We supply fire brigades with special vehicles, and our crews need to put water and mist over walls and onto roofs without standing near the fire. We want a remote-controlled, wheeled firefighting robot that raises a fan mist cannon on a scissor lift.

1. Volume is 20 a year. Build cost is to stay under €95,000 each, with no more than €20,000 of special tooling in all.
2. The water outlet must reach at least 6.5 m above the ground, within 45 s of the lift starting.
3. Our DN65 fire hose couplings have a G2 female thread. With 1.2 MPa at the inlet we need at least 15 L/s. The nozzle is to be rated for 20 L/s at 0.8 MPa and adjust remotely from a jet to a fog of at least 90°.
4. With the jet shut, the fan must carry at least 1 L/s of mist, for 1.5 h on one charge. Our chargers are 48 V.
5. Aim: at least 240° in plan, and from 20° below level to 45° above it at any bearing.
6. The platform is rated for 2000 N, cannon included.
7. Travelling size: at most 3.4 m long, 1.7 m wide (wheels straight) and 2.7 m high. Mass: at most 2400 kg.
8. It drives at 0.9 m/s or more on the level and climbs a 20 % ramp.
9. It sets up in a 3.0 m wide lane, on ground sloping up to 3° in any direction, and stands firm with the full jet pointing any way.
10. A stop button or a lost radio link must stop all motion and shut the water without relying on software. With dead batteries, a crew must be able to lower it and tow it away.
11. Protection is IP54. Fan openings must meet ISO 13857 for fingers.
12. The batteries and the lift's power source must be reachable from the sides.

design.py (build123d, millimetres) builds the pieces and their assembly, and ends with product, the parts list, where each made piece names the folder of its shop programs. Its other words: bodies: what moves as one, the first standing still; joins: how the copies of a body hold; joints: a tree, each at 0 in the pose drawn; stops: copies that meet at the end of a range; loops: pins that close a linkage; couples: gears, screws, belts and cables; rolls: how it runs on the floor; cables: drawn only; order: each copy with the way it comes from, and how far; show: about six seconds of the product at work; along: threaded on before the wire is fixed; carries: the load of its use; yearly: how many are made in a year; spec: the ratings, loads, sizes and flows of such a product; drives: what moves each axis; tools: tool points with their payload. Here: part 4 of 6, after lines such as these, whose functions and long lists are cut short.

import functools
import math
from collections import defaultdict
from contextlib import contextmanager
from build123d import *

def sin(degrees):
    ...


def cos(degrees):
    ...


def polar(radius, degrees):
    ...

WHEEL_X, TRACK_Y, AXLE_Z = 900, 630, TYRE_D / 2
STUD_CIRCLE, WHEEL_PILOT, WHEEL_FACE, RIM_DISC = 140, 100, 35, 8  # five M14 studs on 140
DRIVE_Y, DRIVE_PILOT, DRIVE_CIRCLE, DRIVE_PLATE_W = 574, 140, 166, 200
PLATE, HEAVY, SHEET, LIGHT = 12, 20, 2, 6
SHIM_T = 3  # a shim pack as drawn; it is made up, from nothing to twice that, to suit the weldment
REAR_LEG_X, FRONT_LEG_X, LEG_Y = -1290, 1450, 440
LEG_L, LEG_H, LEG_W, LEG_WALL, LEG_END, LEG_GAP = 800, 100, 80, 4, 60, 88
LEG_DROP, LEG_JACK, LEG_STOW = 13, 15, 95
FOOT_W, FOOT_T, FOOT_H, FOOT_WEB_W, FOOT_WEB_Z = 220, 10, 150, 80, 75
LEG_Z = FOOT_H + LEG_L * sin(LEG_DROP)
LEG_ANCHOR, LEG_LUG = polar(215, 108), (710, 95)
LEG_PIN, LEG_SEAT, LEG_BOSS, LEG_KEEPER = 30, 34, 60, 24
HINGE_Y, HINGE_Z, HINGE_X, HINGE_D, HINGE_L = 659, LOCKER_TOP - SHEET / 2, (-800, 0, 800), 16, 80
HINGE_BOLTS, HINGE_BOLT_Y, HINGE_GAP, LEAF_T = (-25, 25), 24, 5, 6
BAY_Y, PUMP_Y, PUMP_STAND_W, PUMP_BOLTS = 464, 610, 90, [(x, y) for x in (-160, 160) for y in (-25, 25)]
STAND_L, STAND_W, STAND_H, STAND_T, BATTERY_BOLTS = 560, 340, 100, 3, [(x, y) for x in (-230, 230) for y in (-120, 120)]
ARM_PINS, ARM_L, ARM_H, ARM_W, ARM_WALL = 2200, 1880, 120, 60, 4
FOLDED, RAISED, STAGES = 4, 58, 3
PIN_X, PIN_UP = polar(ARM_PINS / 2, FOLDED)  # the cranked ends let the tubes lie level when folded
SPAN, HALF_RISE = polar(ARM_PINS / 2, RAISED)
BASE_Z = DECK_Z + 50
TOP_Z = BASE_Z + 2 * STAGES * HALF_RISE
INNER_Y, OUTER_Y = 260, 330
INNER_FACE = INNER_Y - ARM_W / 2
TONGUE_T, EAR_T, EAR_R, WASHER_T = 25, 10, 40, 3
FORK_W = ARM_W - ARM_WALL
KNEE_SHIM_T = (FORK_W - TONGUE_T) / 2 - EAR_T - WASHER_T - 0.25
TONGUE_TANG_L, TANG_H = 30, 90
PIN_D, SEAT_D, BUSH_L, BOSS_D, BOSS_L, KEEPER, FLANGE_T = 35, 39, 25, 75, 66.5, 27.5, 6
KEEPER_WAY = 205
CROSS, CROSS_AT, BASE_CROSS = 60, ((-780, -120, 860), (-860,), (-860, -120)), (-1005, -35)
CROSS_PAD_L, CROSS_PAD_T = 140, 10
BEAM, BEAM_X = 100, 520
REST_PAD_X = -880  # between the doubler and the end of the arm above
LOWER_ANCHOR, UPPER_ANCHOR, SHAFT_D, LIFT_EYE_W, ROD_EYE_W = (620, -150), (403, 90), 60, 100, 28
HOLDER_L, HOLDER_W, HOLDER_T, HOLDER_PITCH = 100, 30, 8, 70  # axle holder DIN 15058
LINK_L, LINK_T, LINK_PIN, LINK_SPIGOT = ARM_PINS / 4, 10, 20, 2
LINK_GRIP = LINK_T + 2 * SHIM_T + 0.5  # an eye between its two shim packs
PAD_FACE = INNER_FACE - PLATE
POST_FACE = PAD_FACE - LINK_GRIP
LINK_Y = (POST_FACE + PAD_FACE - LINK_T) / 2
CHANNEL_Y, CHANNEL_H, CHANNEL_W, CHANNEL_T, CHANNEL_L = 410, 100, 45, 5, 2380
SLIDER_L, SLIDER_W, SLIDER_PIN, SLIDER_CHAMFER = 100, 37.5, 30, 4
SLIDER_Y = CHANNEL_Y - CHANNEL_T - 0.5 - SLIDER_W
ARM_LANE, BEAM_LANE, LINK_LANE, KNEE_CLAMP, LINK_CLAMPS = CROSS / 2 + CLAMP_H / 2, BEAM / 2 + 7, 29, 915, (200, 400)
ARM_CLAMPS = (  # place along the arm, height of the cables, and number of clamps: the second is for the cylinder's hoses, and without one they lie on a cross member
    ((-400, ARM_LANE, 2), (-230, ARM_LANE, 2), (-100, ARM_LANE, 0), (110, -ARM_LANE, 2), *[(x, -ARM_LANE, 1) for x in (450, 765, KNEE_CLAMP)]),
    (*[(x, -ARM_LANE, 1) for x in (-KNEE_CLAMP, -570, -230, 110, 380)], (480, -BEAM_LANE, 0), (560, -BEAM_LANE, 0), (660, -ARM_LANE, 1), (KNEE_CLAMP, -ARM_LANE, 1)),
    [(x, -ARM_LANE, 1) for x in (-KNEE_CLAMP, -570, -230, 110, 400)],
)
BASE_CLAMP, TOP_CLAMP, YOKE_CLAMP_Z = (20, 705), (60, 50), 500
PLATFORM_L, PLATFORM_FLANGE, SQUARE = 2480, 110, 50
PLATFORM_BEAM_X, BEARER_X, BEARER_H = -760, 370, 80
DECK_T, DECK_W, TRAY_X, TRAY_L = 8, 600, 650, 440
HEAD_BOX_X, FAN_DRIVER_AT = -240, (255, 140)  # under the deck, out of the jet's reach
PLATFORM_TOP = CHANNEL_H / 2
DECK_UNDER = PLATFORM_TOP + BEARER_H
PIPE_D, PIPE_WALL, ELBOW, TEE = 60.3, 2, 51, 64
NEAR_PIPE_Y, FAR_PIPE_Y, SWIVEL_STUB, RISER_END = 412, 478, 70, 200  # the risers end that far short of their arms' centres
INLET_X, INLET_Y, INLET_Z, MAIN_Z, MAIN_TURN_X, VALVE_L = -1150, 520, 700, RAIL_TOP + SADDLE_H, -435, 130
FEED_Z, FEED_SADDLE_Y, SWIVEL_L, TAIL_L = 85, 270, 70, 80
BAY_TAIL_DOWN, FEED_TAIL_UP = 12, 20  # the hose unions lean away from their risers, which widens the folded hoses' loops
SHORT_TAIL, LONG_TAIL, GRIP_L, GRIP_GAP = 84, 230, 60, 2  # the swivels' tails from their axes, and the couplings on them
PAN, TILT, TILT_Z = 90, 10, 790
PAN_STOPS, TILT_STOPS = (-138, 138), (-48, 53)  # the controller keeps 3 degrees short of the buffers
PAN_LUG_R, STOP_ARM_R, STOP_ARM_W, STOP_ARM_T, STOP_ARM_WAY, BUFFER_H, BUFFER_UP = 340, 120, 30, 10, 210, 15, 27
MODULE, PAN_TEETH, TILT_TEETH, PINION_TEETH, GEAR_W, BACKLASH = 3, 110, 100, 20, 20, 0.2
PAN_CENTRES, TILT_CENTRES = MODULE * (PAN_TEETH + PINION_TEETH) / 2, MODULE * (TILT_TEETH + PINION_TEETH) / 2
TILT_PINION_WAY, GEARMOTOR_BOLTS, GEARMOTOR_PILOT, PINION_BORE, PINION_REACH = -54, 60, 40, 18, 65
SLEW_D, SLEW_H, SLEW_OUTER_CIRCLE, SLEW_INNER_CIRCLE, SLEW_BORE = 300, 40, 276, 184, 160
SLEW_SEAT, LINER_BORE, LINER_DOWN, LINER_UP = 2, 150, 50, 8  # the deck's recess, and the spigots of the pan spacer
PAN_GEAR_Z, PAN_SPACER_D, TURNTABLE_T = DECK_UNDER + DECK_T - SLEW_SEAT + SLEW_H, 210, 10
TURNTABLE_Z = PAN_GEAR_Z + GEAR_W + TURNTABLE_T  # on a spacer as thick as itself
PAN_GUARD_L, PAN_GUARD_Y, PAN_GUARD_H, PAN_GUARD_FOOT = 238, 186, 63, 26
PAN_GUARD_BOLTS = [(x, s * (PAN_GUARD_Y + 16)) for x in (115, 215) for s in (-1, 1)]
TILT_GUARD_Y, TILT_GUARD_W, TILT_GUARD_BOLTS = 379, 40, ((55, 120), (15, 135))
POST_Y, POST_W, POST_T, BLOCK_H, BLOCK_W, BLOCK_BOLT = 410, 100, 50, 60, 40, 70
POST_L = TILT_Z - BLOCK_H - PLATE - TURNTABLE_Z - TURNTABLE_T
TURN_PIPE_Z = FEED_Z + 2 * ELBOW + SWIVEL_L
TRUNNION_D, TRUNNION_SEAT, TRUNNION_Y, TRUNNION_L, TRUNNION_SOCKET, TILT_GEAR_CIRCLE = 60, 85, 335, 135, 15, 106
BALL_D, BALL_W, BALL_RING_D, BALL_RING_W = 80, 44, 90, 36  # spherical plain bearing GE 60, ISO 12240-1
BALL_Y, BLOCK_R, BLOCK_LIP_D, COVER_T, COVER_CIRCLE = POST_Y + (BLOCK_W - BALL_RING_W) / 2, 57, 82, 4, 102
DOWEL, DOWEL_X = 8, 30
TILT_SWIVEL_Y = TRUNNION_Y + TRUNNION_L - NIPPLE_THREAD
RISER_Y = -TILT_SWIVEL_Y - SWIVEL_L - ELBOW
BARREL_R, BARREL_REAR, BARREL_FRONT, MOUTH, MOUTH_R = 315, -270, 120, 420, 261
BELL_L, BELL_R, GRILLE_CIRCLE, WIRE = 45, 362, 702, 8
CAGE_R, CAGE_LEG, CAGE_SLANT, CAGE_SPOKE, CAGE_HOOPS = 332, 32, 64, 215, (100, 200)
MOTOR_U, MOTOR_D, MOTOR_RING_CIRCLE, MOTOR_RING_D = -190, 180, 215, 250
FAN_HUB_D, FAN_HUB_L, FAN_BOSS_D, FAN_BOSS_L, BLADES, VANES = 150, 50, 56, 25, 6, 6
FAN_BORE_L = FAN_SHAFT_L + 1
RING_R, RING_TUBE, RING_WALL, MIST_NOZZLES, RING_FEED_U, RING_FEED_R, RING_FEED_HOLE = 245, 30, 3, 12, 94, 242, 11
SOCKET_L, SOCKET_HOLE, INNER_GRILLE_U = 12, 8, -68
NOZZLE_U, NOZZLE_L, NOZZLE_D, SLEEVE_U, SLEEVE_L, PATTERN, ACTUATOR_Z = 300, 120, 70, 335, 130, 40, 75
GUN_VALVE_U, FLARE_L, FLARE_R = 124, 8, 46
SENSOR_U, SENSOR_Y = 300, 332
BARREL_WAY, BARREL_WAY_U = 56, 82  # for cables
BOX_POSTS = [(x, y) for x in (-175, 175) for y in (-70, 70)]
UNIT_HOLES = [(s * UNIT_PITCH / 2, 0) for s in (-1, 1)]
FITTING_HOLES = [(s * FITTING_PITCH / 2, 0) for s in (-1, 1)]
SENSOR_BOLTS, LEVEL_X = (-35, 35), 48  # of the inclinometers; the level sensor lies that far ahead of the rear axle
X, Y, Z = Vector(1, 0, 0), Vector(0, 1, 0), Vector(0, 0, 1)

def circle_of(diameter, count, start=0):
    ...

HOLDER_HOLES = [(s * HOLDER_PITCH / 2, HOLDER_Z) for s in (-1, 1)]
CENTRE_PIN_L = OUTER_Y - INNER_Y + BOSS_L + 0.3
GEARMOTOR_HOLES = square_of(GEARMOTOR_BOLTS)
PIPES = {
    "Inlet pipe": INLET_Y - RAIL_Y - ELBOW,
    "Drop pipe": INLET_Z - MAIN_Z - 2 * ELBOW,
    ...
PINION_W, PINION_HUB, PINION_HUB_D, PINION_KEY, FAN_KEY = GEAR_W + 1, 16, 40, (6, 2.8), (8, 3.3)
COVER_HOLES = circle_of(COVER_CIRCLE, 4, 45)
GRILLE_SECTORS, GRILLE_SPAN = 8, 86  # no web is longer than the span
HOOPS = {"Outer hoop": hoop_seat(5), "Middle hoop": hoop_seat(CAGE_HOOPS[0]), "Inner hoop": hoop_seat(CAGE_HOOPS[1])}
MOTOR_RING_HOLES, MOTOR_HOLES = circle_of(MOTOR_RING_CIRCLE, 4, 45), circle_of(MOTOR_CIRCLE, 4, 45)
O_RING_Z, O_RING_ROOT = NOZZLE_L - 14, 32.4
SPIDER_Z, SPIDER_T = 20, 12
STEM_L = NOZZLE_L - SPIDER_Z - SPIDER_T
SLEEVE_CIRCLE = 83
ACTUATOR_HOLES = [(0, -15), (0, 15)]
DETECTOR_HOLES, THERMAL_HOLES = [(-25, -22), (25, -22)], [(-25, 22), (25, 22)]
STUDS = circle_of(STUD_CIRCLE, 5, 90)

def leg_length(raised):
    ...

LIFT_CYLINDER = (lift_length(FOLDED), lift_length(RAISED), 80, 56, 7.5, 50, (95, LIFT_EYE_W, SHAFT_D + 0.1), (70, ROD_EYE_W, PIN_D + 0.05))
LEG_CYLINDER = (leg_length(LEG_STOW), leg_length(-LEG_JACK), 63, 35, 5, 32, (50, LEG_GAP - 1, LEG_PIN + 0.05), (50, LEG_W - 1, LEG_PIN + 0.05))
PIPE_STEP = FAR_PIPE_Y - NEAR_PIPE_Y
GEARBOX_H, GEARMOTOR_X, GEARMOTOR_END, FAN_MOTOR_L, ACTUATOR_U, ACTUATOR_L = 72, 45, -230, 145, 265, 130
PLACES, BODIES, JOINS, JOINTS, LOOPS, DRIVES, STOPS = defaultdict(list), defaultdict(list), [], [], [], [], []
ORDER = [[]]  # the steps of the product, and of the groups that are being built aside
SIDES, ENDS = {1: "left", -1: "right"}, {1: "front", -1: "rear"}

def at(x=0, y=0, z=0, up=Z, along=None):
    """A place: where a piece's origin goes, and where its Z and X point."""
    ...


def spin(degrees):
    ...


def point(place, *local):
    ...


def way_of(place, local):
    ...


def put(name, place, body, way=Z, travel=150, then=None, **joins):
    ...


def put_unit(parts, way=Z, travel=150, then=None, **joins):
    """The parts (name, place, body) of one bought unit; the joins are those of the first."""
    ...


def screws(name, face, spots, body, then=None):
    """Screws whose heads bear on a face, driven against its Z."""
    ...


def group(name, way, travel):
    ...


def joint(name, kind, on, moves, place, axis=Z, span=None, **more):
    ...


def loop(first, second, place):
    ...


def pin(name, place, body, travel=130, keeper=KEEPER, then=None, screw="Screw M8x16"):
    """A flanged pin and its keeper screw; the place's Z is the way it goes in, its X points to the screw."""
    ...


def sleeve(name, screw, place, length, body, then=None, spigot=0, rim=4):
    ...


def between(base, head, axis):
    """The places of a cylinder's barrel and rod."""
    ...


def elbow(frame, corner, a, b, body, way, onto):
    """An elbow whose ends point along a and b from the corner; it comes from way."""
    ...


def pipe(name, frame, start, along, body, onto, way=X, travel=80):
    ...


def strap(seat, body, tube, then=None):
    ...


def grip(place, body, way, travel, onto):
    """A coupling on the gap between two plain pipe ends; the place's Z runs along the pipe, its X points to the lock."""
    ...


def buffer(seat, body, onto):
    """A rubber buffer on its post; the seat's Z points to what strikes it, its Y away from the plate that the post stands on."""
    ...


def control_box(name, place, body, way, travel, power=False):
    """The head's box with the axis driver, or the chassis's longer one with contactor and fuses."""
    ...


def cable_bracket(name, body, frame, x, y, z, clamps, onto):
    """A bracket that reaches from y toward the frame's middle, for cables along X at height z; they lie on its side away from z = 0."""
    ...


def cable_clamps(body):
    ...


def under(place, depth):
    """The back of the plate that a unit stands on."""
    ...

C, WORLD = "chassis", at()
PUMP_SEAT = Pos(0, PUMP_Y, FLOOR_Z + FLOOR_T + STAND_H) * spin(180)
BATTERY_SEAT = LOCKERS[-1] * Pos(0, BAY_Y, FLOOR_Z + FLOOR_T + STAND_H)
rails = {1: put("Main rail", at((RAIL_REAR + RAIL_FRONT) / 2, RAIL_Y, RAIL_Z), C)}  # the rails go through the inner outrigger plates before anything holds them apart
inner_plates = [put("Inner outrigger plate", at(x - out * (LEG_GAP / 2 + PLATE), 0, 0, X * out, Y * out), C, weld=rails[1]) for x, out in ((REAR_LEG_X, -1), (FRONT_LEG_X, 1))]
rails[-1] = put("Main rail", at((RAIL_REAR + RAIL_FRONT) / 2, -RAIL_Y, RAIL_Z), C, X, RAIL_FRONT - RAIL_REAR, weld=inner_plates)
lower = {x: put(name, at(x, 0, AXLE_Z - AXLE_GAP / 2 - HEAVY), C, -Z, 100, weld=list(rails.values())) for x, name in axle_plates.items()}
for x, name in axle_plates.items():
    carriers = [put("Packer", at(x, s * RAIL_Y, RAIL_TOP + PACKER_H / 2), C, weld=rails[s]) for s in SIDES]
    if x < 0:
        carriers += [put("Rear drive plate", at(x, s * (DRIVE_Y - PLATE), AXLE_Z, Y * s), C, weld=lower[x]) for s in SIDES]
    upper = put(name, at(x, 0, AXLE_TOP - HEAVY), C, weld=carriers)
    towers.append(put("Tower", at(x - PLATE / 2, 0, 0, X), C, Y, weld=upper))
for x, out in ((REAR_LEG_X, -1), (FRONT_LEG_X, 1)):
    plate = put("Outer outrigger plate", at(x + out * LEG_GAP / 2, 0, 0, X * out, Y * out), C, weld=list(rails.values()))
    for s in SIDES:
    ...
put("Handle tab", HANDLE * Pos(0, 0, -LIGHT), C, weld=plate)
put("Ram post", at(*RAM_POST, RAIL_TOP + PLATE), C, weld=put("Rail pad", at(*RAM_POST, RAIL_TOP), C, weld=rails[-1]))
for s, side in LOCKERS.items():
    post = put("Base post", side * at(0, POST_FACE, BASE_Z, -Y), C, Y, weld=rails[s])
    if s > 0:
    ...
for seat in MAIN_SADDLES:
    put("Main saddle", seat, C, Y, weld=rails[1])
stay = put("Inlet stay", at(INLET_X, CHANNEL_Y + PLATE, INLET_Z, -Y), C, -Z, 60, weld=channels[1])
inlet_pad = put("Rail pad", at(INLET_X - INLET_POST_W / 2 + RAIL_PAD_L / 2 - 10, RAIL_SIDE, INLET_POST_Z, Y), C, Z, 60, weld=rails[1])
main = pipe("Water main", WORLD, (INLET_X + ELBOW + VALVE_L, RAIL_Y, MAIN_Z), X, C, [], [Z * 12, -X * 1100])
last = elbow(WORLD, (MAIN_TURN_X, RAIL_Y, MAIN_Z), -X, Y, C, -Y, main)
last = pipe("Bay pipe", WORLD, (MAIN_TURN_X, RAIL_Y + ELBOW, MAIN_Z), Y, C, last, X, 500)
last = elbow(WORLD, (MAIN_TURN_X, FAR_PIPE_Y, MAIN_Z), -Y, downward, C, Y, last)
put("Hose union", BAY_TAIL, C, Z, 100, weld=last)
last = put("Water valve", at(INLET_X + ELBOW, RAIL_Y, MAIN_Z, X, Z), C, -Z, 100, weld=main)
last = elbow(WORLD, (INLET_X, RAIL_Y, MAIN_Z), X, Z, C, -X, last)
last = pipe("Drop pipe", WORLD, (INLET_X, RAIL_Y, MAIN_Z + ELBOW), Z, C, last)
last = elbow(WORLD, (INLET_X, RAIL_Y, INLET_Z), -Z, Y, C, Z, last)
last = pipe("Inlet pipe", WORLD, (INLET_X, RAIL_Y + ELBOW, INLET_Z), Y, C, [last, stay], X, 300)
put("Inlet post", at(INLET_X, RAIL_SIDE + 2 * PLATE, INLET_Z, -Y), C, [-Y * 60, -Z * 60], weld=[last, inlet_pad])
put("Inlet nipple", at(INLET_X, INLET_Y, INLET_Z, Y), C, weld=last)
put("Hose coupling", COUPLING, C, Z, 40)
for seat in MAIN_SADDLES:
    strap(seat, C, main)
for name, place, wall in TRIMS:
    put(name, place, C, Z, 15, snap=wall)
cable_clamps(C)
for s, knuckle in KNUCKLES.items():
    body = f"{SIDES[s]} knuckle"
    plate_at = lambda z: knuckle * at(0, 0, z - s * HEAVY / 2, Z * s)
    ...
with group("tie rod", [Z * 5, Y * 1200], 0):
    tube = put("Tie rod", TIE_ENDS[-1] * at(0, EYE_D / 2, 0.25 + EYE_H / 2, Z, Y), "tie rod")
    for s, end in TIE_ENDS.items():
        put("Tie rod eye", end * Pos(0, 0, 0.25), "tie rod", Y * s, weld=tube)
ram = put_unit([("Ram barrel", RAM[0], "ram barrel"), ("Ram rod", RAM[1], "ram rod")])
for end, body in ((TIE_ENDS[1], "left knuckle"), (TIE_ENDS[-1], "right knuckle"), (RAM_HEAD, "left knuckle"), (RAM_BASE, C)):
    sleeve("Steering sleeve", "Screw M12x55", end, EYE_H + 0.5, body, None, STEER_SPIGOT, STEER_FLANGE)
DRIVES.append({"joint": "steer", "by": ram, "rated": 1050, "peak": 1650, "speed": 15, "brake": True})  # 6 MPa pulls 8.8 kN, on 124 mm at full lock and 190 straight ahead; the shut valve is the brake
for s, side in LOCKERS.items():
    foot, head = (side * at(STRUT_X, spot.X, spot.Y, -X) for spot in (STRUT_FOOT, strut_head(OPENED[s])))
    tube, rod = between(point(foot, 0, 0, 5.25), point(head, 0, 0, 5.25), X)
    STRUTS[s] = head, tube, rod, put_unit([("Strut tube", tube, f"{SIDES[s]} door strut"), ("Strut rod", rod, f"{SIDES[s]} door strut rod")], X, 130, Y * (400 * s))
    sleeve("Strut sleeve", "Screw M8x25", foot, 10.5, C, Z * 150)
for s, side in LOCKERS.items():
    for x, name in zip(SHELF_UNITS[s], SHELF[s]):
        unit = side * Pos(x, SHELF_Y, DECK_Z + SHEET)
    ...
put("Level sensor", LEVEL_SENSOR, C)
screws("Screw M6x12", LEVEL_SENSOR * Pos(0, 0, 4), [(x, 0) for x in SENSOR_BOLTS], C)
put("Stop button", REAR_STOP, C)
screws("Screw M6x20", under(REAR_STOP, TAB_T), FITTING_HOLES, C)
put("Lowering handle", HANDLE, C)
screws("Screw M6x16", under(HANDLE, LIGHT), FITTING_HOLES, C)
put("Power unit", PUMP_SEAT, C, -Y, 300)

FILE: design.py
screws("Screw M8x16", under(PUMP_SEAT, STAND_T), PUMP_BOLTS, C, -Z * 150)
put("Battery", BATTERY_SEAT, C, Y, 480)
screws("Screw M8x16", under(BATTERY_SEAT, STAND_T), BATTERY_BOLTS, C, -Z * 150)

# Hub drives and wheels.
ROLLING = []
for x, end in ((WHEEL_X, "front"), (-WHEEL_X, "rear")):
    for s, side in SIDES.items():
        carrier, body = f"{side} knuckle" if x > 0 else C, f"{end} {side} wheel"
        seat, wheel = at(x, s * DRIVE_Y, AXLE_Z, Y * s), at(x, s * TRACK_Y, AXLE_Z, Y * s)
        drive = put_unit([("Drive motor", seat, carrier), ("Drive hub", seat, body)], Z, 260)
        for k in (-1, 1):
            screws("Screw M10x25", under(seat, PLATE), [spot for spot in circle_of(DRIVE_CIRCLE, 6) if k * spot[0] > 0], carrier, X * (120 * k))
        rim, tyre = put_unit([("Rim", wheel, body), ("Tyre", wheel, body)], Z, 220)
        screws("Wheel bolt", wheel * Pos(0, 0, WHEEL_FACE + RIM_DISC), STUDS, body)
        joint(body, "hinge", carrier, body, wheel, Z * s)
        DRIVES.append({"joint": body, "by": drive, "rated": 425, "peak": 560, "speed": 180, "brake": True})  # 4.8 N m at 3000 rpm through 100 : 1; four climb 25 %, and 33 % at peak
        ROLLING.append([body, tyre])

# Outriggers. A leg's frame has X along the leg, Y up and Z along its pins.
LEG_CYLINDERS = {}
WEB_EDGE, LEG_CORNER = Vector(FOOT_WEB_Z, FOOT_WEB_W / 2), Vector(LEG_END, LEG_H / 2)
FOOT_SWING = (
    X.get_angle(WEB_EDGE) - math.degrees(math.acos(LEG_H / 2 / WEB_EDGE.length)) - LEG_DROP,
    math.degrees(math.asin(FOOT_WEB_Z / LEG_CORNER.length)) - X.get_angle(LEG_CORNER) - LEG_DROP,
)
for x, end in ((FRONT_LEG_X, "front"), (REAR_LEG_X, "rear")):
    for s, side in SIDES.items():
        body = f"{end} {side} leg"
        root = at(x, s * LEG_Y, LEG_Z, X * s, Y * s)
        leg, outward = root * spin(-LEG_DROP), s * (1 if x > 0 else -1)
        tip, lug, anchor = leg * Pos(LEG_L, 0), leg * Pos(*LEG_LUG), root * Pos(*LEG_ANCHOR)
        foot = tip * spin(LEG_DROP)
        leg_pin = lambda place, half, owner: pin("Leg pin", place * at(0, 0, outward * half, Z * -outward, -Y), owner, 125, LEG_KEEPER)
        with group(body, Y * s + Z * 0.2, 200):
            tube = put("Leg", leg * at(LEG_L / 2, 0, 0, Y), body)
            bosses = [put("Leg boss", place * Pos(0, 0, (1 - LEG_GAP) / 2), body, Z, 100, weld=tube) for place in (leg, tip)]
            for k in (-1, 1):
                put("Leg lug", lug * Pos(0, 0, k * (LEG_W + PLATE) / 2 - PLATE / 2), body, Z * k, weld=tube)
            for boss, place in zip(bosses, (leg, tip)):
                for k in (-1, 1):
                    put("Leg bush", place * at(0, 0, k * (LEG_GAP / 2 - 1.5 - HEAVY), Z * k), body, Z, 30, press=boss)
        leg_pin(root, LEG_GAP / 2 + PLATE, C)
        with group(f"{body} foot", Y * s, 250):
            pad = put("Foot pad", foot * at(0, -FOOT_H, 0, Y), f"{body} foot")
            cheeks = [put("Foot cheek", foot * Pos(0, 0, k * (LEG_GAP + PLATE) / 2 - PLATE / 2), f"{body} foot", Y, weld=pad) for k in (-1, 1)]
            web = put("Foot web", foot * at(0, -FOOT_WEB_Z - FOOT_T, 0, Y), f"{body} foot", weld=cheeks)
        leg_pin(foot, LEG_GAP / 2 + PLATE, f"{body} foot")
        barrel, rod = LEG_CYLINDERS[x, s] = between(point(anchor), point(lug), X * s)
        cylinder = put_unit([("Leg barrel", barrel, f"{body} barrel"), ("Leg rod", rod, f"{body} rod")], Y, 150)
        leg_pin(anchor, LEG_GAP / 2 + PLATE, C)
        leg_pin(lug, LEG_W / 2 + PLATE, body)
        joint(body, "hinge", C, body, root, span=(-LEG_JACK, LEG_STOW))
        joint(f"{body} foot", "hinge", body, f"{body} foot", foot, span=FOOT_SWING, holds_by="load", after={body: 20})
        STOPS += [{"joint": f"{body} foot", "at": round(angle, 3), "between": [web, tube]} for angle in FOOT_SWING]
        joint(f"{body} swing", "hinge", C, f"{body} barrel", barrel)
        joint(f"{body} stroke", "slide", f"{body} barrel", f"{body} rod", barrel, X, [v - leg_length(0) for v in LEG_CYLINDER[:2]])
        loop(body, f"{body} rod", rod)
        DRIVES.append({"joint": body, "by": cylinder, "rated": 6000, "peak": 8400, "speed": 7, "brake": True})  # 50 kN on a lever of 170 mm, and of 140 jacked right down; its check valves are the brake


# The scissor lift. An arm's frame has X up along its tube and its centre pin on Y.
def arm_frame(stage, inner):
    forward = (stage % 2 == 0) == inner
    return Pos(0, 0, BASE_Z + (2 * stage + 1) * HALF_RISE) * spin(0 if forward else 180) * Rot(0, FOLDED - RAISED, 0), 1 if forward else -1


def crank_at(arm, end, y=0):
    """The pin at the upper (1) or lower (-1) end of an arm, in the axes of its crank."""
    return arm * at(end * PIN_X, y, end * PIN_UP, -Y, X * end)


def arm(frame, facing, stage, inner, s, body):
    """One arm: a tube with its boss, pads and cranked ends; tongues on the bottom and top stage, forks on the middle one."""
    y = s * facing * (INNER_Y if inner else OUTER_Y)
    here, out = frame * Pos(0, y, 0), Y * (s * facing)
    tube = put("Arm", here, body, out, 100)
    boss = put("Inner boss" if inner else "Outer boss", here * at(*out * (BOSS_L / 2), -out, Z), body, -Z, 80, weld=tube)
    ends = {}
    for end in (-1, 1):
        layers = [("Fork ear", -FORK_W / 2), ("Fork ear", FORK_W / 2 - EAR_T)] if stage == 1 else [("Tongue", -TONGUE_T / 2)]
        seat = put("Fork cap" if stage == 1 else "Arm cap", here * at(end * ARM_L / 2, 0, 0, X * end, Y), body, Z, 30, weld=tube)
        ends[end] = [put(name, crank_at(here, end) * Pos(0, 0, z), body, X, TONGUE_TANG_L + 20, weld=seat) for name, z in layers]
        if inner and end == stage - 1:
            put("Slider boss", here * Pos(end * PIN_X, 0, end * PIN_UP) * at(*out * (TONGUE_T / 2), out), body, Z, 30, weld=ends[end])
    if inner and stage == 1:
        for k in (-1, 1):
            put("Doubler", here * at(BEAM_X, 0, k * ARM_H / 2, Z * k), body, Z, 30, weld=tube)
    pads = [put("Cross pad", here * Pos(x, 0, 0) * at(*out * (-ARM_W / 2), -out), body, Z, 30, weld=tube) for x in CROSS_AT[stage] if inner]
    return {"at": here, "out": out, "tube": tube, "boss": boss, "ends": ends, "pads": pads, "body": body}


def bush_arm(a, stage, inner):
    if inner:
        for k in (-1, 1):
            put("Pivot bush", a["at"] * at(0, k * (BOSS_L / 2 - 1 - BUSH_L), 0, Y * k), a["body"], Z, 35, press=a["boss"])
    if stage != 1:
        end = 1 if stage == 0 else -1
        put("Pivot bush", crank_at(a["at"], end) * Pos(0, 0, -BUSH_L / 2), a["body"], Z, 35, press=a["ends"][end])


def crank_pin(name, a, end, half, inward, travel, **more):
    """A pin through an arm's end, from the inside or the outside of the stack."""
    crank = crank_at(a["at"], end)
    side = (1 if a["out"].Y < 0 else -1) * (1 if inward else -1)
    pin(name, crank * spin(KEEPER_WAY) * at(0, 0, side * half, Z * -side), a["body"], travel, **more)


def slider_pin(a, end, inner, then=None):
    """The shims on a slider's face, and the pin through arm, shims and slider."""
    spot = Vector(point(crank_at(a["at"], end)))
    s = math.copysign(1, spot.Y)
    put("Slider shim", at(spot.X, s * (SLIDER_Y - 0.25), spot.Z, Y * -s), a["body"], X * end, 80)
    crank_pin("Long slider pin" if inner else "Short slider pin", a, end, TONGUE_T / 2, False, 175 if inner else 105, then=then)


def knee(fork, end, inner, pinned=True):
    crank = crank_at(fork["at"], end)
    for k in (-1, 1):
        ear = crank * at(0, 0, k * (FORK_W / 2 - EAR_T), Z * -k)
        for name, depth in (("Knee shim", 0), ("Thrust washer", KNEE_SHIM_T)):
            put(name, ear * Pos(0, 0, depth), fork["body"], Vector(*polar(1, -25 * k)), 90)
    if pinned:
        crank_pin("Knee pin", fork, end, FORK_W / 2, not inner, 70, screw="Screw M8x14")  # it ends 2 short of the shims


def slider_at(s, end, z):
    return at(end * SPAN, s * SLIDER_Y, z, Y * s)


def link_frame(name, stage, end):
    """Two centring links and their tie, from the middle of the slider line to the quarter point of an inner arm."""
    middle = Vector(0, 0, BASE_Z if stage == 0 else TOP_Z)
    quarter = Vector(point(arm_frame(stage, True)[0], end * PIN_X / 2, 0, end * PIN_UP / 2))
    frame = at(*middle, Y, (quarter - middle).normalized())
    with group(name, Z if stage == 0 else Vector(1, 0, 1), 600):
        tie = put("Link tie", frame * at(LINK_L / 2, 0, -LINK_Y, X, Z), name)
        links = {s: put("Centring link", frame * Pos(0, 0, s * (LINK_Y + LINK_T / 2) - LINK_T / 2), name, Z * s, weld=tie) for s in SIDES}
        climbing = Pos(middle) * Rot(0, 180 + RAISED, 0)
        for x in sorted(-end * x for x in LINK_CLAMPS):
            cable_bracket("Hose bracket" if stage == 0 else "Cable bracket", name, climbing, x, LINK_Y, -end * LINK_LANE, 2 if stage == 0 else 1, links[1])
        cable_clamps(name)
    return middle, quarter


def link_pivots(spot, s_face, inward, body, then=None):
    for s in SIDES:
        seat = at(spot.X, s * s_face, spot.Z, Y * (s * inward))
        for depth in (0, LINK_GRIP - SHIM_T):
            put("Link shim", seat * Pos(0, 0, depth), body, X, 60)
        sleeve("Link sleeve", "Screw M8x30", seat, LINK_GRIP, body, then, LINK_SPIGOT)


def outer_arm(stage, s):
    """An outer arm; the left ones carry the saddles of the riser pipe, on the line of their pins."""
    frame, facing = arm_frame(stage, False)
    body = f"outer {stage + 1}" if stage < 2 else f"outer 3 {SIDES[s]}"
    a = ARMS[stage, False][s] = arm(frame, facing, stage, False, s, body)
    if s > 0:
        name, y, stations = ("Low saddle", NEAR_PIPE_Y, (-480, 480)) if stage == 1 else ("Tall saddle", FAR_PIPE_Y, (340 * (1 - stage), 690 * (1 - stage)))
        RISER_SEATS[stage] = [frame * Rot(0, -FOLDED, 0) * at(x - PLATE / 2, facing * y, 0, X, Z * -facing) for x in stations]
        for seat in RISER_SEATS[stage]:
            put(name, seat, body, Y, weld=a["tube"])
    return a


ARMS, RISER_SEATS = defaultdict(dict), {}
for end in (-1, 1):
    for s in SIDES:
        put("Slider", slider_at(s, end, BASE_Z), f"base slider {ENDS[end]} {SIDES[s]}", -Z, 60)
BASE_PIVOT, BASE_QUARTER = link_frame("base link", 0, -1)
link_pivots(BASE_PIVOT, POST_FACE, 1, C)
with group("outer 1", Z, 2200):
    outer_arm(0, 1)
    guard = put("Cylinder guard", arm_frame(0, False)[0], "outer 1", -Z, weld=ARMS[0, False][1]["tube"])
    JOINS.append([outer_arm(0, -1)["tube"], guard, "weld"])
    for a in ARMS[0, False].values():
        bush_arm(a, 0, False)
for stage in range(STAGES):
    frame, facing = arm_frame(stage, True)
    body = f"inner {stage + 1}"
    with group(body, [Vector(-250, 0, 20), Z * 2200] if stage == 0 else Z, 2200):
        first = arm(frame, facing, stage, True, 1, body)
        cross = [put("Cross tube", frame * at(x, 0, 0, Z, Y), body, Z, weld=pad) for x, pad in zip(CROSS_AT[stage], first["pads"])]
        if stage == 1:
            cross.append(put("Cylinder beam", frame * at(BEAM_X, 0, 0, Z, Y), body, Z, weld=first["tube"]))
        with group(f"{body} right arm", -Y, 100):
            second = arm(frame, facing, stage, True, -1, body)
        JOINS += [[tube, seat, "weld"] for tube, seat in zip(cross, [*second["pads"], second["tube"]])]
        pair = ARMS[stage, True] = {1: first, -1: second}
        if stage == 0:
            put("Base cross tube", frame * at(BASE_CROSS[0], 0, BASE_CROSS[1], Z, Y), body, Z, weld=[a["ends"][-1][0] for a in pair.values()])
            for s, a in pair.items():
                put("Hanger", frame * at(LOWER_ANCHOR[0], s * (INNER_FACE - PLATE / 2) + PLATE / 2, LOWER_ANCHOR[1], -Y), body, Z * s, weld=a["tube"])
        if stage == 1:
            for k in (-1, 1):
                put("Cylinder lug", frame * at(UPPER_ANCHOR[0], k * (ROD_EYE_W + 1 + PLATE) / 2 + PLATE / 2, UPPER_ANCHOR[1], -Y), body, Y - X, weld=cross[-1])
        else:
            end = stage - 1
            for s, a in pair.items():
                put("Link pad", frame * at(end * PIN_X / 2, s * INNER_FACE, end * PIN_UP / 2, Y * -s), body, weld=a["tube"])
        if stage == 2:
            put("Arm panel", frame * Pos(sum(CROSS_AT[2]) / 2, 0, 0), body, weld=cross)
        for x, z, clamps in ARM_CLAMPS[stage]:
            pad = next((pad for middle, pad in zip(CROSS_AT[stage], first["pads"]) if clamps and abs(x - middle) < CROSS_PAD_L / 2), None)
            cable_bracket("Hose bracket" if clamps == 2 else "Cable bracket", body, frame, x, facing * (INNER_FACE - CROSS_PAD_T * bool(pad)), z, clamps, pad or first["tube"])
        cable_clamps(body)
        for a in pair.values():
            bush_arm(a, stage, True)
            if stage < 2:
                put("Rest pad", a["at"] * Pos(REST_PAD_X, 0, ARM_H / 2), body, glue=a["tube"])
        if stage == 0:
            ANGLE_SENSOR = frame * at(LOWER_ANCHOR[0], INNER_FACE - PLATE, 0, -Y)
            put("Angle sensor", ANGLE_SENSOR, body)
            screws("Screw M6x12", ANGLE_SENSOR * Pos(0, 0, 4), [(x, 0) for x in SENSOR_BOLTS], body, Vector(way_of(frame, Z)) * 200)
    if stage == 0:
        for a in pair.values():
            slider_pin(a, -1, True)
        link_pivots(BASE_QUARTER, PAD_FACE, -1, body)
        LIFT = between(point(frame, LOWER_ANCHOR[0], 0, LOWER_ANCHOR[1]), point(arm_frame(1, True)[0], UPPER_ANCHOR[0], 0, UPPER_ANCHOR[1]), Y)
        lift = put_unit([("Lift barrel", LIFT[0], "lift barrel"), ("Lift rod", LIFT[1], "lift rod")], X, 900)
        shaft = frame * at(LOWER_ANCHOR[0], 0, LOWER_ANCHOR[1], -Y)
        for s in SIDES:
            put("Shaft spacer", shaft * at(0, 0, s * (LIFT_EYE_W / 2 + 0.2), -Y, Z * s), body)
        put("Cylinder shaft", shaft, body, -Z, 500)
        for s in SIDES:
            holder = shaft * at(0, 0, s * PAD_FACE, Z * -s, X * -s)
            put("Axle holder", holder, body, [Y * 20, Z * 40])
            screws("Screw M12x20", holder * Pos(0, 0, HOLDER_T), HOLDER_HOLES, body)
    else:
        for s in SIDES:
            knee(ARMS[1, True][s], 2 * stage - 3, True)
    if stage == 1:
        pin("Knee pin", frame * at(UPPER_ANCHOR[0], (ROD_EYE_W + 1) / 2 + PLATE, UPPER_ANCHOR[1], -Y), body, 70)

    for s, side in SIDES.items():
        if stage:
            with group(f"outer arm {stage + 1} {side}", [Z * 300, Y * (1500 * s)] if stage == 2 else Z, 2200):
                bush_arm(outer_arm(stage, s), stage, False)
        a = ARMS[stage, False][s]
        body = a["body"]
        centre = a["at"] * at(*a["out"] * (BOSS_L / 2), -a["out"], Z)
        put("Thrust washer", centre * Pos(0, 0, BOSS_L + 0.25), body, X, 200)
        pin("Centre pin", centre, body, 150)
        put("Retainer", centre * Pos(0, 0, CENTRE_PIN_L), body, Z, 30)
        screws("Screw M12x25", centre * Pos(0, 0, CENTRE_PIN_L + LIGHT), [(0, 0)], body)
        if stage == 0:
            slider_pin(a, -1, False)
        else:
            knee(ARMS[1, False][s], 2 * stage - 3, False, stage == 1)

KNEE_ROD = at(SPAN, 0, BASE_Z + 4 * HALF_RISE, Y)
put("Knee spacer", KNEE_ROD * at(0, 0, FORK_W / 2 - OUTER_Y, X, Z), "outer 2")
put("Knee rod", KNEE_ROD, "outer 2", Z, 750)
for k in (-1, 1):
    cap = KNEE_ROD * at(0, 0, k * (OUTER_Y + FORK_W / 2), Z * k)
    put("Retainer", cap, "outer 2", Z, 30)
    screws("Screw M12x25", cap * Pos(0, 0, LIGHT), [(0, 0)], "outer 2")
TOP_PIVOT, TOP_QUARTER = link_frame("top link", 2, 1)
link_pivots(TOP_QUARTER, PAD_FACE, -1, "inner 3")

# The riser: three pipes on the left outer arms, joined by swivels on the knees.
RISER_TAILS, risers = {}, {}
with group("riser", Y, 200):
    upward = Vector(cos(RAISED), 0, sin(RAISED))
    middle = Vector(0, NEAR_PIPE_Y, BASE_Z + 3 * HALF_RISE)
    risers[1] = put("Middle riser", at(*middle - upward * (ARM_PINS / 2 - SWIVEL_STUB), Y, upward), "outer 2")
    for stage, k in ((0, -1), (2, 1)):
        body, centre = ARMS[stage, False][1]["body"], middle + upward * (k * ARM_PINS / 2)
        core = at(*centre, Y, Vector(-upward.X, 0, upward.Z) * k)
        _, drum = put_unit([("Knee swivel ring", at(*centre, Y, upward * -k), "outer 2"), ("Knee swivel core", core, body)], -X, 80, weld=risers[1])
        risers[stage] = put("End riser", core * Pos(SWIVEL_STUB, 0, PIPE_STEP), body, X, 80, weld=drum)
        RISER_TAILS[stage] = core * at(SWIVEL_STUB + PIPES["End riser"], 0, PIPE_STEP, X)
        put("Hose union", RISER_TAILS[stage], body, weld=risers[stage])
for stage, stations in RISER_SEATS.items():
    for seat in stations:
        strap(seat, ARMS[stage, False][1]["body"], risers[stage])


def meshed(gear_angle, gear_teeth, toward):
    """The turn of a pinion that lies toward that angle from its gear and meshes with it."""
    return toward + 180 - (0.5 - (toward - gear_angle) * gear_teeth / 360 % 1) * 360 / PINION_TEETH


def gearmotor(place, angle, body, pinion_body):
    copies = put_unit([("Gearmotor", place, body), ("Gearmotor shaft", place * spin(angle), pinion_body)], -Z, 90)
    screws("Screw M6x20", place * Pos(0, 0, DECK_T), GEARMOTOR_HOLES, body)
    return copies


def pinion(place, body, way):
    copy = put("Pinion", place * Pos(0, 0, PINION_REACH), body, way, 60)
    screws("Set screw M6x10", place * at(-PINION_BORE / 2 - 10, 0, PINION_REACH - PINION_W - PINION_HUB / 2, -X), [(0, 0)], body)
    return copy

# The platform, with the slewing bearing and the pan drive.
P, PLATFORM = "platform", Pos(0, 0, TOP_Z)
YOKE = PLATFORM * spin(PAN)
HEAD_BOX, FAN_DRIVER = PLATFORM * at(HEAD_BOX_X, 0, DECK_UNDER, -Z, Y), PLATFORM * at(*FAN_DRIVER_AT, DECK_UNDER, -Z)
PAN_MOTOR, PAN_PHASE = PLATFORM * Pos(PAN_CENTRES, 0, DECK_UNDER), meshed(PAN, PAN_TEETH, 0)
with group(P, Z, 400):
    sides = [put("Platform rail", PLATFORM * Pos(0, CHANNEL_Y, 0), P)]
    across = [put("End rail", PLATFORM * at(k * (PLATFORM_L + SQUARE) / 2, 0, PLATFORM_TOP - SQUARE / 2, Z, Y), P, Y * -k, weld=sides[0]) for k in (-1, 1)]
    across += [put("Platform beam", PLATFORM * at(x, 0, PLATFORM_TOP - SQUARE / 2, Z, Y), P, weld=sides[0]) for x in (PLATFORM_BEAM_X, -BEARER_X)]
    sides.append(put("Platform rail", PLATFORM * spin(180) * Pos(0, CHANNEL_Y, 0), P, Y, weld=across))
    bearers = [put("Bearer", PLATFORM * at(k * BEARER_X, 0, PLATFORM_TOP + BEARER_H / 2, Z, Y), P, weld=sides) for k in (-1, 1)]
    put("Tray", PLATFORM * Pos(TRAY_X, 0, PLATFORM_TOP), P, weld=sides)
    deck = put("Deck", PLATFORM * Pos(0, 0, DECK_UNDER), P, weld=bearers)
    top_posts = {s: put("Top post", PLATFORM * at(0, s * POST_FACE, 0, Y * -s, X * -s), P, Y, weld=deck) for s in SIDES}
    cable_bracket("Head bracket", P, PLATFORM * at(up=-X, along=Z), TOP_CLAMP[1], POST_FACE - PLATE, -TOP_CLAMP[0], 1, top_posts[1])
    FEED_SEAT = PLATFORM * at(0, FEED_SADDLE_Y, FEED_Z, Y)
    put("Feed saddle", FEED_SEAT, P, Y, weld=deck)
    pan_buffers = [buffer(PLATFORM * spin(angle + 90) * at(PAN_LUG_R, k * (PLATE / 2 + BUFFER_H), DECK_UNDER + DECK_T + BUFFER_UP, Y * -k, X * k), P, deck) for k, angle in zip((-1, 1), PAN_STOPS)]
    slewing = PLATFORM * Pos(0, 0, PAN_GEAR_Z - SLEW_H)
    put_unit([("Slewing ring", slewing, P), ("Slewing race", slewing * spin(PAN), "yoke")])
    screws("Screw M10x25", under(slewing, DECK_T - SLEW_SEAT), circle_of(SLEW_OUTER_CIRCLE, 8, 22.5), P, Vector(30, 0, -100))
    cable_clamps(P)
    pan_motor = gearmotor(PAN_MOTOR, PAN_PHASE, P, "pan pinion")
    pan_pinion = pinion(PAN_MOTOR * spin(PAN_PHASE), "pan pinion", Z)
    control_box("head box", HEAD_BOX, P, -Z, 200)
    screws("Screw M6x20", under(HEAD_BOX, DECK_T), BOX_POSTS, P)
    put("Fan driver", FAN_DRIVER, P)
    screws("Screw M6x20", under(FAN_DRIVER, DECK_T), UNIT_HOLES, P)
    for end in (-1, 1):
        for s in SIDES:
            put("Slider", slider_at(s, end, TOP_Z), f"top slider {ENDS[end]} {SIDES[s]}", -Z, 130)
for s in SIDES:
    slider_pin(ARMS[2, True][s], 1, True, -Z * 300)
    slider_pin(ARMS[2, False][s], 1, False)
link_pivots(TOP_PIVOT, POST_FACE, 1, P, -Z * 250)


def on_axis(x, z, y=0):
    return at(x, y, z, Y)


STROKE = PIN_X - SPAN
for s, side in SIDES.items():
    for end, word in ((-1, "rear"), (1, "front")):
        for level, carrier, z in (("base", C, BASE_Z), ("top", P, TOP_Z)):
            joint(f"{level} slider {word} {side}", "slide", carrier, f"{level} slider {word} {side}", slider_at(s, end, z) * Pos(0, 0, SLIDER_W / 2), X * end, (0, STROKE))
    middle = s * (SLIDER_Y + SLIDER_W / 2)
    loop(f"base slider rear {side}", "inner 1", on_axis(-SPAN, BASE_Z, middle))
    loop(f"base slider front {side}", "outer 1", on_axis(SPAN, BASE_Z, middle))
    loop(f"top slider front {side}", "inner 3", on_axis(SPAN, TOP_Z, middle))
    loop(f"top slider rear {side}", f"outer 3 {side}", on_axis(-SPAN, TOP_Z, middle))
    loop(f"outer 3 {side}", "outer 2", on_axis(SPAN, BASE_Z + 4 * HALF_RISE, s * OUTER_Y))
    joint(f"centre 3 {side}", "hinge", "inner 3", f"outer 3 {side}", on_axis(0, BASE_Z + 5 * HALF_RISE, s * INNER_Y))
loop("outer 1", "outer 2", on_axis(-SPAN, BASE_Z + 2 * HALF_RISE, OUTER_Y))
joint("base link", "hinge", C, "base link", on_axis(0, BASE_Z))
joint("base quarter", "hinge", "base link", "inner 1", on_axis(BASE_QUARTER.X, BASE_QUARTER.Z))
joint("centre 1", "hinge", "inner 1", "outer 1", on_axis(0, BASE_Z + HALF_RISE))
joint("lower knee", "hinge", "inner 1", "inner 2", on_axis(SPAN, BASE_Z + 2 * HALF_RISE))
joint("centre 2", "hinge", "inner 2", "outer 2", on_axis(0, BASE_Z + 3 * HALF_RISE))
joint("upper knee", "hinge", "inner 2", "inner 3", on_axis(-SPAN, BASE_Z + 4 * HALF_RISE))
joint("top quarter", "hinge", "inner 3", "top link", on_axis(TOP_QUARTER.X, TOP_QUARTER.Z))
joint("top link", "hinge", "top link", P, on_axis(0, TOP_Z))
joint("lift swing", "hinge", "inner 1", "lift barrel", LIFT[0])
LIFT_DOWN = LIFT_CYLINDER[0] - LIFT_CYLINDER[1]
joint("lift", "slide", "lift barrel", "lift rod", LIFT[0], X, (LIFT_DOWN, 0))
loop("inner 2", "lift rod", LIFT[1])
DRIVES.append({"joint": "lift", "by": lift, "rated": 65000, "peak": 80000, "speed": 23, "brake": True})  # 80 bore: 13 MPa working, 16 at relief, 7 L/min; its holding valve is the brake

# The yoke: X is the way the cannon points, Y its tilt axis.
BARREL = YOKE * Pos(0, 0, TILT_Z) * Rot(0, -TILT, 0)
TABLE_TOP = TURNTABLE_Z + TURNTABLE_T
TILT_MOTOR = YOKE * at(0, POST_Y + 3, TILT_Z, -Y) * Pos(*polar(TILT_CENTRES, TILT_PINION_WAY))
TILT_PHASE = meshed(TILT, TILT_TEETH, TILT_PINION_WAY)
pan_gear = put("Pan gear", YOKE * Pos(0, 0, PAN_GEAR_Z), "yoke")
put("Pan spacer", YOKE * Pos(0, 0, PAN_GEAR_Z + GEAR_W), "yoke")
for end, word in ENDS.items():
    half = PLATFORM * at(0, 0, DECK_UNDER + DECK_T, Z, X * end)
    with group(f"{word} pan guard", X * end, 200):
        hat = put("Pan guard", half, P)
        put("Pan guard end", half * at(PAN_GUARD_L, 0, 0, X, Y), P, weld=hat)
    screws("Screw M6x8", half * Pos(0, 0, SHEET), PAN_GUARD_BOLTS, P)
with group("yoke", Z, 100):
    table = put("Turntable", YOKE * Pos(0, 0, TURNTABLE_Z), "yoke")
    posts, caps = {}, {}
    for s in SIDES:
        posts[s] = put("Yoke post", YOKE * at(0, s * POST_Y, TABLE_TOP + POST_L / 2, -X, Z), "yoke", X, weld=table)
        for k in (-1, 1):
            put("Yoke rib", YOKE * at(k * (POST_W / 2 + 4) - 4 * s, 0, TABLE_TOP, X * s, Y * s), "yoke", Y, weld=[table, posts[s]])
        caps[s] = put("Post cap", YOKE * Pos(0, s * POST_Y, TABLE_TOP + POST_L), "yoke", weld=posts[s])
    pan_lug = put("Pan lug", YOKE * at(-PLATE / 2, PAN_LUG_R, DECK_UNDER + DECK_T + BUFFER_UP, X), "yoke", -Y, weld=table)
    put("Motor bracket", TILT_MOTOR, "yoke", X, weld=posts[1])
    put("Guard carrier", YOKE * at(0, TILT_GUARD_Y + LIGHT, TILT_Z, -Y), "yoke", Z, 60, weld=posts[1])
    cable_bracket("Head bracket", "yoke", YOKE * at(POST_W, -POST_Y, 0, Y, Z), YOKE_CLAMP_Z, -POST_W / 2, POST_T / 2 + 3, 1, posts[-1])
    STOP_FACE = YOKE * at(0, POST_T / 2 + DECK_T - POST_Y, TILT_Z, -Y)
    bracket = put("Stop bracket", STOP_FACE, "yoke", -Z, 60, weld=posts[-1])
    tilt_buffers = [buffer(STOP_FACE * spin(STOP_ARM_WAY + angle) * at(STOP_ARM_R, k * (STOP_ARM_W / 2 + BUFFER_H), -BUFFER_UP, Y * -k, X * -k), "yoke", bracket) for k, angle in zip((-1, 1), TILT_STOPS)]
    cable_clamps("yoke")
    for k in (-1, 1):  # they set the tilt gears' centres; the right block finds its own place
        put("Dowel", YOKE * Pos(k * DOWEL_X, POST_Y, TABLE_TOP + POST_L), "yoke", Z, 30, press=caps[1])
    tilt_motor = gearmotor(TILT_MOTOR, TILT_PHASE, "yoke", "tilt pinion")
    put("Motor hood", TILT_MOTOR * Pos(0, 0, -GEARBOX_H), "yoke", -Z, 100)
    screws("Screw M6x12", under(TILT_MOTOR, GEARBOX_H + SHEET), [(x, -y) for x, y in (GEARMOTOR_HOLES[0], GEARMOTOR_HOLES[3])], "yoke")
screws("Screw M10x55", YOKE * Pos(0, 0, TABLE_TOP), circle_of(SLEW_INNER_CIRCLE, 6), "yoke")

# No pipe is welded on the machine: the feed pipe and the yoke's pipe draw out of their couplings, and then the pan swivel lifts out of the bore.
swivel = PLATFORM * Pos(0, 0, FEED_Z + ELBOW)
spindle, pan_swivel = put_unit([("Swivel spindle", swivel * spin(-90), P), ("Swivel housing", swivel * spin(PAN + 90), "yoke")], [X * 17, Z * 300])
feed_grip = grip(PLATFORM * at(0, SHORT_TAIL + GRIP_GAP / 2, FEED_Z, Y, -Z), P, [Z * (GRIP_L / 2 + 5), X * 200], 0, spindle)
with group("feed pipe", Y, 450):
    feed = put("Feed pipe", PLATFORM * at(0, SHORT_TAIL + GRIP_GAP, FEED_Z, Z, Y), P)
    backward = Vector(-cos(FEED_TAIL_UP), 0, sin(FEED_TAIL_UP))
    last = elbow(PLATFORM, (0, FAR_PIPE_Y, FEED_Z), -Y, backward, P, Y, feed)
    FEED_TAIL = PLATFORM * at(0, FAR_PIPE_Y, FEED_Z, backward, Y) * Pos(0, 0, ELBOW)
    put("Hose union", FEED_TAIL, P, weld=last)
JOINS.append([feed_grip, feed, "clamp"])
strap(FEED_SEAT, P, feed, -Z * 250)
table_grip = grip(YOKE * at(0, -LONG_TAIL - GRIP_GAP / 2, TURN_PIPE_Z, -Y, Z), "yoke", [Z * (GRIP_L / 2 + 5), X * 200], 0, pan_swivel)
with group("yoke pipe", Vector(way_of(YOKE, -Y)), 300):
    table_pipe = put("Turntable pipe", YOKE * at(0, -LONG_TAIL - GRIP_GAP, TURN_PIPE_Z, Z, -Y), "yoke")
    last = elbow(YOKE, (0, RISER_Y, TURN_PIPE_Z), Y, Z, "yoke", -Y, table_pipe)
    yoke_pipe = pipe("Yoke pipe", YOKE, (0, RISER_Y, TURN_PIPE_Z + ELBOW), Z, "yoke", last)
yoke_grip = grip(YOKE * at(0, RISER_Y, TILT_Z - SHORT_TAIL - GRIP_GAP / 2, Z, Y), "yoke", Z, 60, yoke_pipe)
JOINS.append([table_grip, table_pipe, "clamp"])

# The cannon. Its bore frame has Z along the barrel and X down.
B, BORE = "barrel", BARREL * at(0, 0, 0, X, -Z)


def station(u, facing=1):
    return BORE * at(0, 0, u, Z * facing)


with group("cannon", [Z * 40, Vector(way_of(YOKE, X)) * 50, Z * 700], 0):
    barrel = put("Barrel", BORE, B)
    with group("stator", way=Vector(way_of(BORE, -Z)), travel=300):
        ring = put("Motor ring", station(MOTOR_U), B)
        vanes = [put("Vane", station(MOTOR_U) * spin(30 + 360 * k / VANES) * at(0, 1.5, 0, -Y), B, Y, weld=ring) for k in range(VANES)]
    JOINS += [[vane, barrel, "weld"] for vane in vanes]
    put("Inner grille", station(INNER_GRILLE_U), B, Z, 220, weld=barrel)
    TRUNNIONS, axles, stubs = {s: BARREL * at(0, s * TRUNNION_Y, 0, Y * s) for s in SIDES}, {}, {}
    for s, side in SIDES.items():  # each half of the axle is welded on the bench; a jig holds both journals in line for the seams in the barrel
        with group(f"{side} axle", Vector(way_of(TRUNNIONS[s], Z)), 300):
            stubs[s] = put("Trunnion", TRUNNIONS[s], B)
            axles[s] = pipe("Axle pipe", BARREL, (0, s * TEE, 0), Y * s, B, stubs[s], -X, 30)
        JOINS.append([axles[s], barrel, "weld"])
    tee = put("Tee", BARREL, B, X, 250, weld=list(axles.values()))
    gun = pipe("Gun pipe", BARREL, (TEE, 0, 0), X, B, tee)
    feeds = [put("Ring feed", station(RING_FEED_U) * at(k * PIPE_D / 2, 0, 0, X * k, -Z), B, [Z * 5, -X * 400], weld=gun) for k in (-1, 1)]
    GUN_VALVE = station(GUN_VALVE_U)
    last = put("Gun valve", GUN_VALVE, B, weld=gun)
    neck = pipe("Nozzle pipe", BARREL, (GUN_VALVE_U + VALVE_L, 0, 0), X, B, last)
    put("Actuator bracket", station(ACTUATOR_U) * spin(180), B, Z, 50, weld=neck)
    with group("nozzle", Vector(way_of(BORE, Z)), 100):
        nozzle = put("Nozzle", station(NOZZLE_U), B)
        put("Spider", station(NOZZLE_U + SPIDER_Z), B, -Z, 50, weld=nozzle)
    JOINS.append([nozzle, neck, "weld"])
    cone = put("Cone", station(MOUTH, -1), B, -Z, 400, weld=barrel)
    spray_ring = put("Spray ring", station(MOUTH), B, weld=[cone, *feeds])
    for spot in circle_of(2 * RING_R, MIST_NOZZLES, 15):
        put("Nozzle socket", station(MOUTH + RING_TUBE) * Pos(*spot), B, Z, 15, weld=spray_ring)
    put("Sensor fin", BARREL * Pos(0, 0, -2), B, Y, weld=cone)
    put("Bell mouth", station(BARREL_REAR, -1), B, weld=barrel)
    gear = BARREL * at(0, TRUNNION_Y + 10 + GEAR_W, 0, -Y)
    tilt_gear = put("Tilt gear", gear, B, -Z)
    screws("Screw M8x30", under(gear, 0), circle_of(TILT_GEAR_CIRCLE, 4, 45), B)
    stop_arm = put("Stop arm", TRUNNIONS[-1] * Pos(0, 0, 10) * spin(STOP_ARM_WAY), B)
    screws("Screw M8x25", TRUNNIONS[-1] * Pos(0, 0, 10 + STOP_ARM_T), circle_of(TILT_GEAR_CIRCLE, 4, 45), B)
    for s, side in SIDES.items():
        middle = YOKE * at(0, s * BALL_Y, TILT_Z, Y * s, X * -s)
        face = middle * Pos(0, 0, BALL_RING_W / 2)
        with group(f"{side} trunnion block", Vector(way_of(middle, Z)), 100):
            block = put("Trunnion block", face * Pos(0, 0, -BLOCK_W), "yoke")
            _, ball = put_unit([("Trunnion bush", face * Pos(0, 0, -BALL_RING_W), "yoke"), ("Trunnion ball", middle, B)], Z, 50, press=block)
            put("Bearing cover", face, "yoke", Z, 20)
            screws("Screw M5x16", face * Pos(0, 0, COVER_T), COVER_HOLES, "yoke")
        JOINS.append([ball, stubs[s], "press"])
        put("Ball spacer", middle * Pos(0, 0, BALL_W / 2), B, Z, 45)
    put("Trunnion cap", BARREL * at(0, TILT_SWIVEL_Y, 0, Y), B, Z, 35)
    swivel = YOKE * at(0, -TILT_SWIVEL_Y, TILT_Z, -Y, Z)
    _, tilt_swivel = put_unit([("Tilt swivel spindle", swivel, B), ("Tilt swivel housing", swivel, "yoke")], Z, 35)
    JOINS.append([yoke_grip, tilt_swivel, "clamp"])
    for s in SIDES:
        put("Barrel grommet", BARREL * at(BARREL_WAY_U, s * BARREL_R, 0, Y * s), B, Z, 12, snap=barrel)
    for spot in circle_of(2 * RING_R, MIST_NOZZLES, 15):
        put("Mist nozzle", station(MOUTH + RING_TUBE + SOCKET_L) * Pos(*spot), B, Z, 15)
    ACTUATOR_AT = station(ACTUATOR_U) * spin(180) * Pos(ACTUATOR_Z, 0)
    actuator = put_unit([("Actuator", ACTUATOR_AT, B), ("Actuator rod", ACTUATOR_AT, "sleeve")], [X * 70, Z * 500])
    screws("Screw M5x16", ACTUATOR_AT * Pos(0, 0, LIGHT), ACTUATOR_HOLES, B)
    put("Sleeve seal", station(NOZZLE_U + O_RING_Z), B, Z, 30)
    SLEEVE = station(SLEEVE_U) * spin(180)
    with group("pattern sleeve", Vector(way_of(BORE, Z)), 150):
        put("Pattern sleeve", SLEEVE, "sleeve")
        put("Sleeve plate", SLEEVE * Pos(0, 0, -LIGHT), "sleeve", -Z)
        screws("Screw M5x16", under(SLEEVE, LIGHT), circle_of(SLEEVE_CIRCLE, 3, 60), "sleeve")
    screws("Screw M6x16", SLEEVE, [(ACTUATOR_Z, 0)], "sleeve")
    stem = station(NOZZLE_U + SPIDER_Z + SPIDER_T)
    put("Baffle", stem, B)
    screws("Screw M10x110", stem * Pos(0, 0, STEM_L + 10), [(0, 0)], B)
    FAN = station(MOTOR_U, -1)
    with group("fan motor", Vector(way_of(FAN, Z)), 300):
        fan_motor = put_unit([("Fan motor", FAN, B), ("Fan rotor", FAN, "fan")])
        put("Motor plate", FAN, B, Z, 70)
        screws("Screw M8x25", FAN * Pos(0, 0, PLATE), MOTOR_HOLES, B)
    screws("Screw M12x25", FAN * Pos(0, 0, PLATE), MOTOR_RING_HOLES, B)
    put("Impeller", FAN, "fan")
    put("Fan washer", FAN * Pos(0, 0, FAN_BORE_L), "fan", Z, 60)
    screws("Screw M10x25", FAN * Pos(0, 0, FAN_BORE_L + LIGHT), [(0, 0)], "fan")
    GUARD = station(BARREL_REAR - BELL_L, -1)
    with group("guard", Vector(way_of(GUARD, Z)), 100):
        grille = put("Grille", GUARD, B)
        spokes = [put("Cage spoke", GUARD * spin(45 * k) * Pos(CAGE_R, 0, SHEET), B, weld=grille) for k in range(GRILLE_SECTORS)]
        for name, (_, height) in HOOPS.items():
            put(name, GUARD * Pos(0, 0, SHEET + height), B, weld=spokes)
    screws("Screw M6x12", GUARD * Pos(0, 0, SHEET), circle_of(GRILLE_CIRCLE, 4, 22.5), B)
    for spot in circle_of(GRILLE_CIRCLE, 4, 22.5):
        put("Nut M6", GUARD * at(*spot, -SHEET, -Z), B, Z, 15)
    THERMAL = BARREL * at(SENSOR_U, SENSOR_Y + THERMAL_HOLES[0][1], -2, -Z)
    DETECTOR = BARREL * at(SENSOR_U, SENSOR_Y + DETECTOR_HOLES[0][1], 2)
    for name, place in (("Thermal camera", THERMAL), ("Flame detector", DETECTOR)):
        put(name, place, B)
        screws("Screw M6x12", under(place, 4), FITTING_HOLES, B)
for s in SIDES:
    screws("Screw M10x30", YOKE * Pos(0, s * POST_Y, TILT_Z - BLOCK_H + 20), [(k * BLOCK_BOLT, 0) for k in (-1, 1)], "yoke")
tilt_pinion = pinion(TILT_MOTOR * spin(TILT_PHASE), "tilt pinion", [Z * 45, -X * 250])
GUARD_SEAT = YOKE * at(0, TILT_GUARD_Y, TILT_Z, -Y) * spin(TILT_PINION_WAY)
for s, name in ((-1, "rear tilt guard"), (1, "front tilt guard")):
    half = GUARD_SEAT * Pos(0, 0, TILT_GUARD_W / 2) * at(0, 0, -s * TILT_GUARD_W / 2, Z * s)
    bolts = [(x, s * y) for x, y in TILT_GUARD_BOLTS]
    with group(name, [Vector(way_of(half, Y)) * 45] * (s > 0) + [Z * 420], 0):
        outer = put("Tilt guard cheek", half * Pos(0, 0, (TILT_GUARD_W - SHEET) * (s < 0)), "yoke")
        for spot in bolts:
            put("Weld nut", GUARD_SEAT * Pos(*spot, SHEET), "yoke", Z, 20, weld=outer)
        band = put("Tilt guard band", half * Pos(0, 0, SHEET), "yoke", Z * s, 60, weld=outer)
        put("Tilt guard cheek", half * Pos(0, 0, (TILT_GUARD_W - SHEET) * (s > 0)), "yoke", Z * s, 60, weld=band)
    if s < 0:  # it is dropped over the gear and turned round to the back
        ORDER[-1][-1]["turn"] = {"at": point(GUARD_SEAT), "axis": way_of(GUARD_SEAT, Z), "angle": -180 - TILT_PINION_WAY}
    screws("Screw M6x16", under(GUARD_SEAT, LIGHT), [(x, -y) for x, y in bolts], "yoke")

joint("pan", "hinge", P, "yoke", YOKE * Pos(0, 0, PAN_GEAR_Z - SLEW_H / 2), span=[angle - PAN for angle in PAN_STOPS])
joint("pan pinion", "hinge", P, "pan pinion", PAN_MOTOR)
joint("tilt", "hinge", "yoke", B, BARREL, -Y, [angle - TILT for angle in TILT_STOPS])  # aimed over the platform's ends, the controller keeps it above -27 degrees
joint("tilt pinion", "hinge", "yoke", "tilt pinion", TILT_MOTOR)
joint("fan", "hinge", B, "fan", FAN)
joint("pattern", "slide", B, "sleeve", SLEEVE, span=(-PATTERN, 0))
STOPS += [{"joint": "pan", "at": angle - PAN, "between": [pan_lug, stop]} for angle, stop in zip(PAN_STOPS, pan_buffers)]
STOPS += [{"joint": "tilt", "at": angle - TILT, "between": [stop_arm, stop]} for angle, stop in zip(TILT_STOPS, tilt_buffers)]
COUPLES = [
    {"follows": "pan pinion", "drive": "pan", "ratio": -PAN_TEETH / PINION_TEETH, "between": [pan_pinion, pan_gear]},
    {"follows": "tilt pinion", "drive": "tilt", "ratio": -TILT_TEETH / PINION_TEETH, "between": [tilt_pinion, tilt_gear]},
]
DRIVES += [
    {"joint": "pan", "by": pan_motor, "rated": 80, "peak": 160, "speed": 33, "brake": True},  # 15 N m through 5.5 : 1; the worm is the brake
    {"joint": "tilt", "by": tilt_motor, "rated": 72, "peak": 145, "speed": 36, "brake": True},  # 15 N m through 5 : 1; the worm is the brake
    {"joint": "fan", "by": fan_motor, "rated": 16, "peak": 24, "speed": 17400},  # the impeller takes 12.5 N m
    {"joint": "pattern", "by": actuator, "rated": 600, "peak": 900, "speed": 8, "brake": True},  # the lead screw is the brake
]

HINGE_SCREWS = [(x + offset, 0) for x in HINGE_X for offset in HINGE_BOLTS]
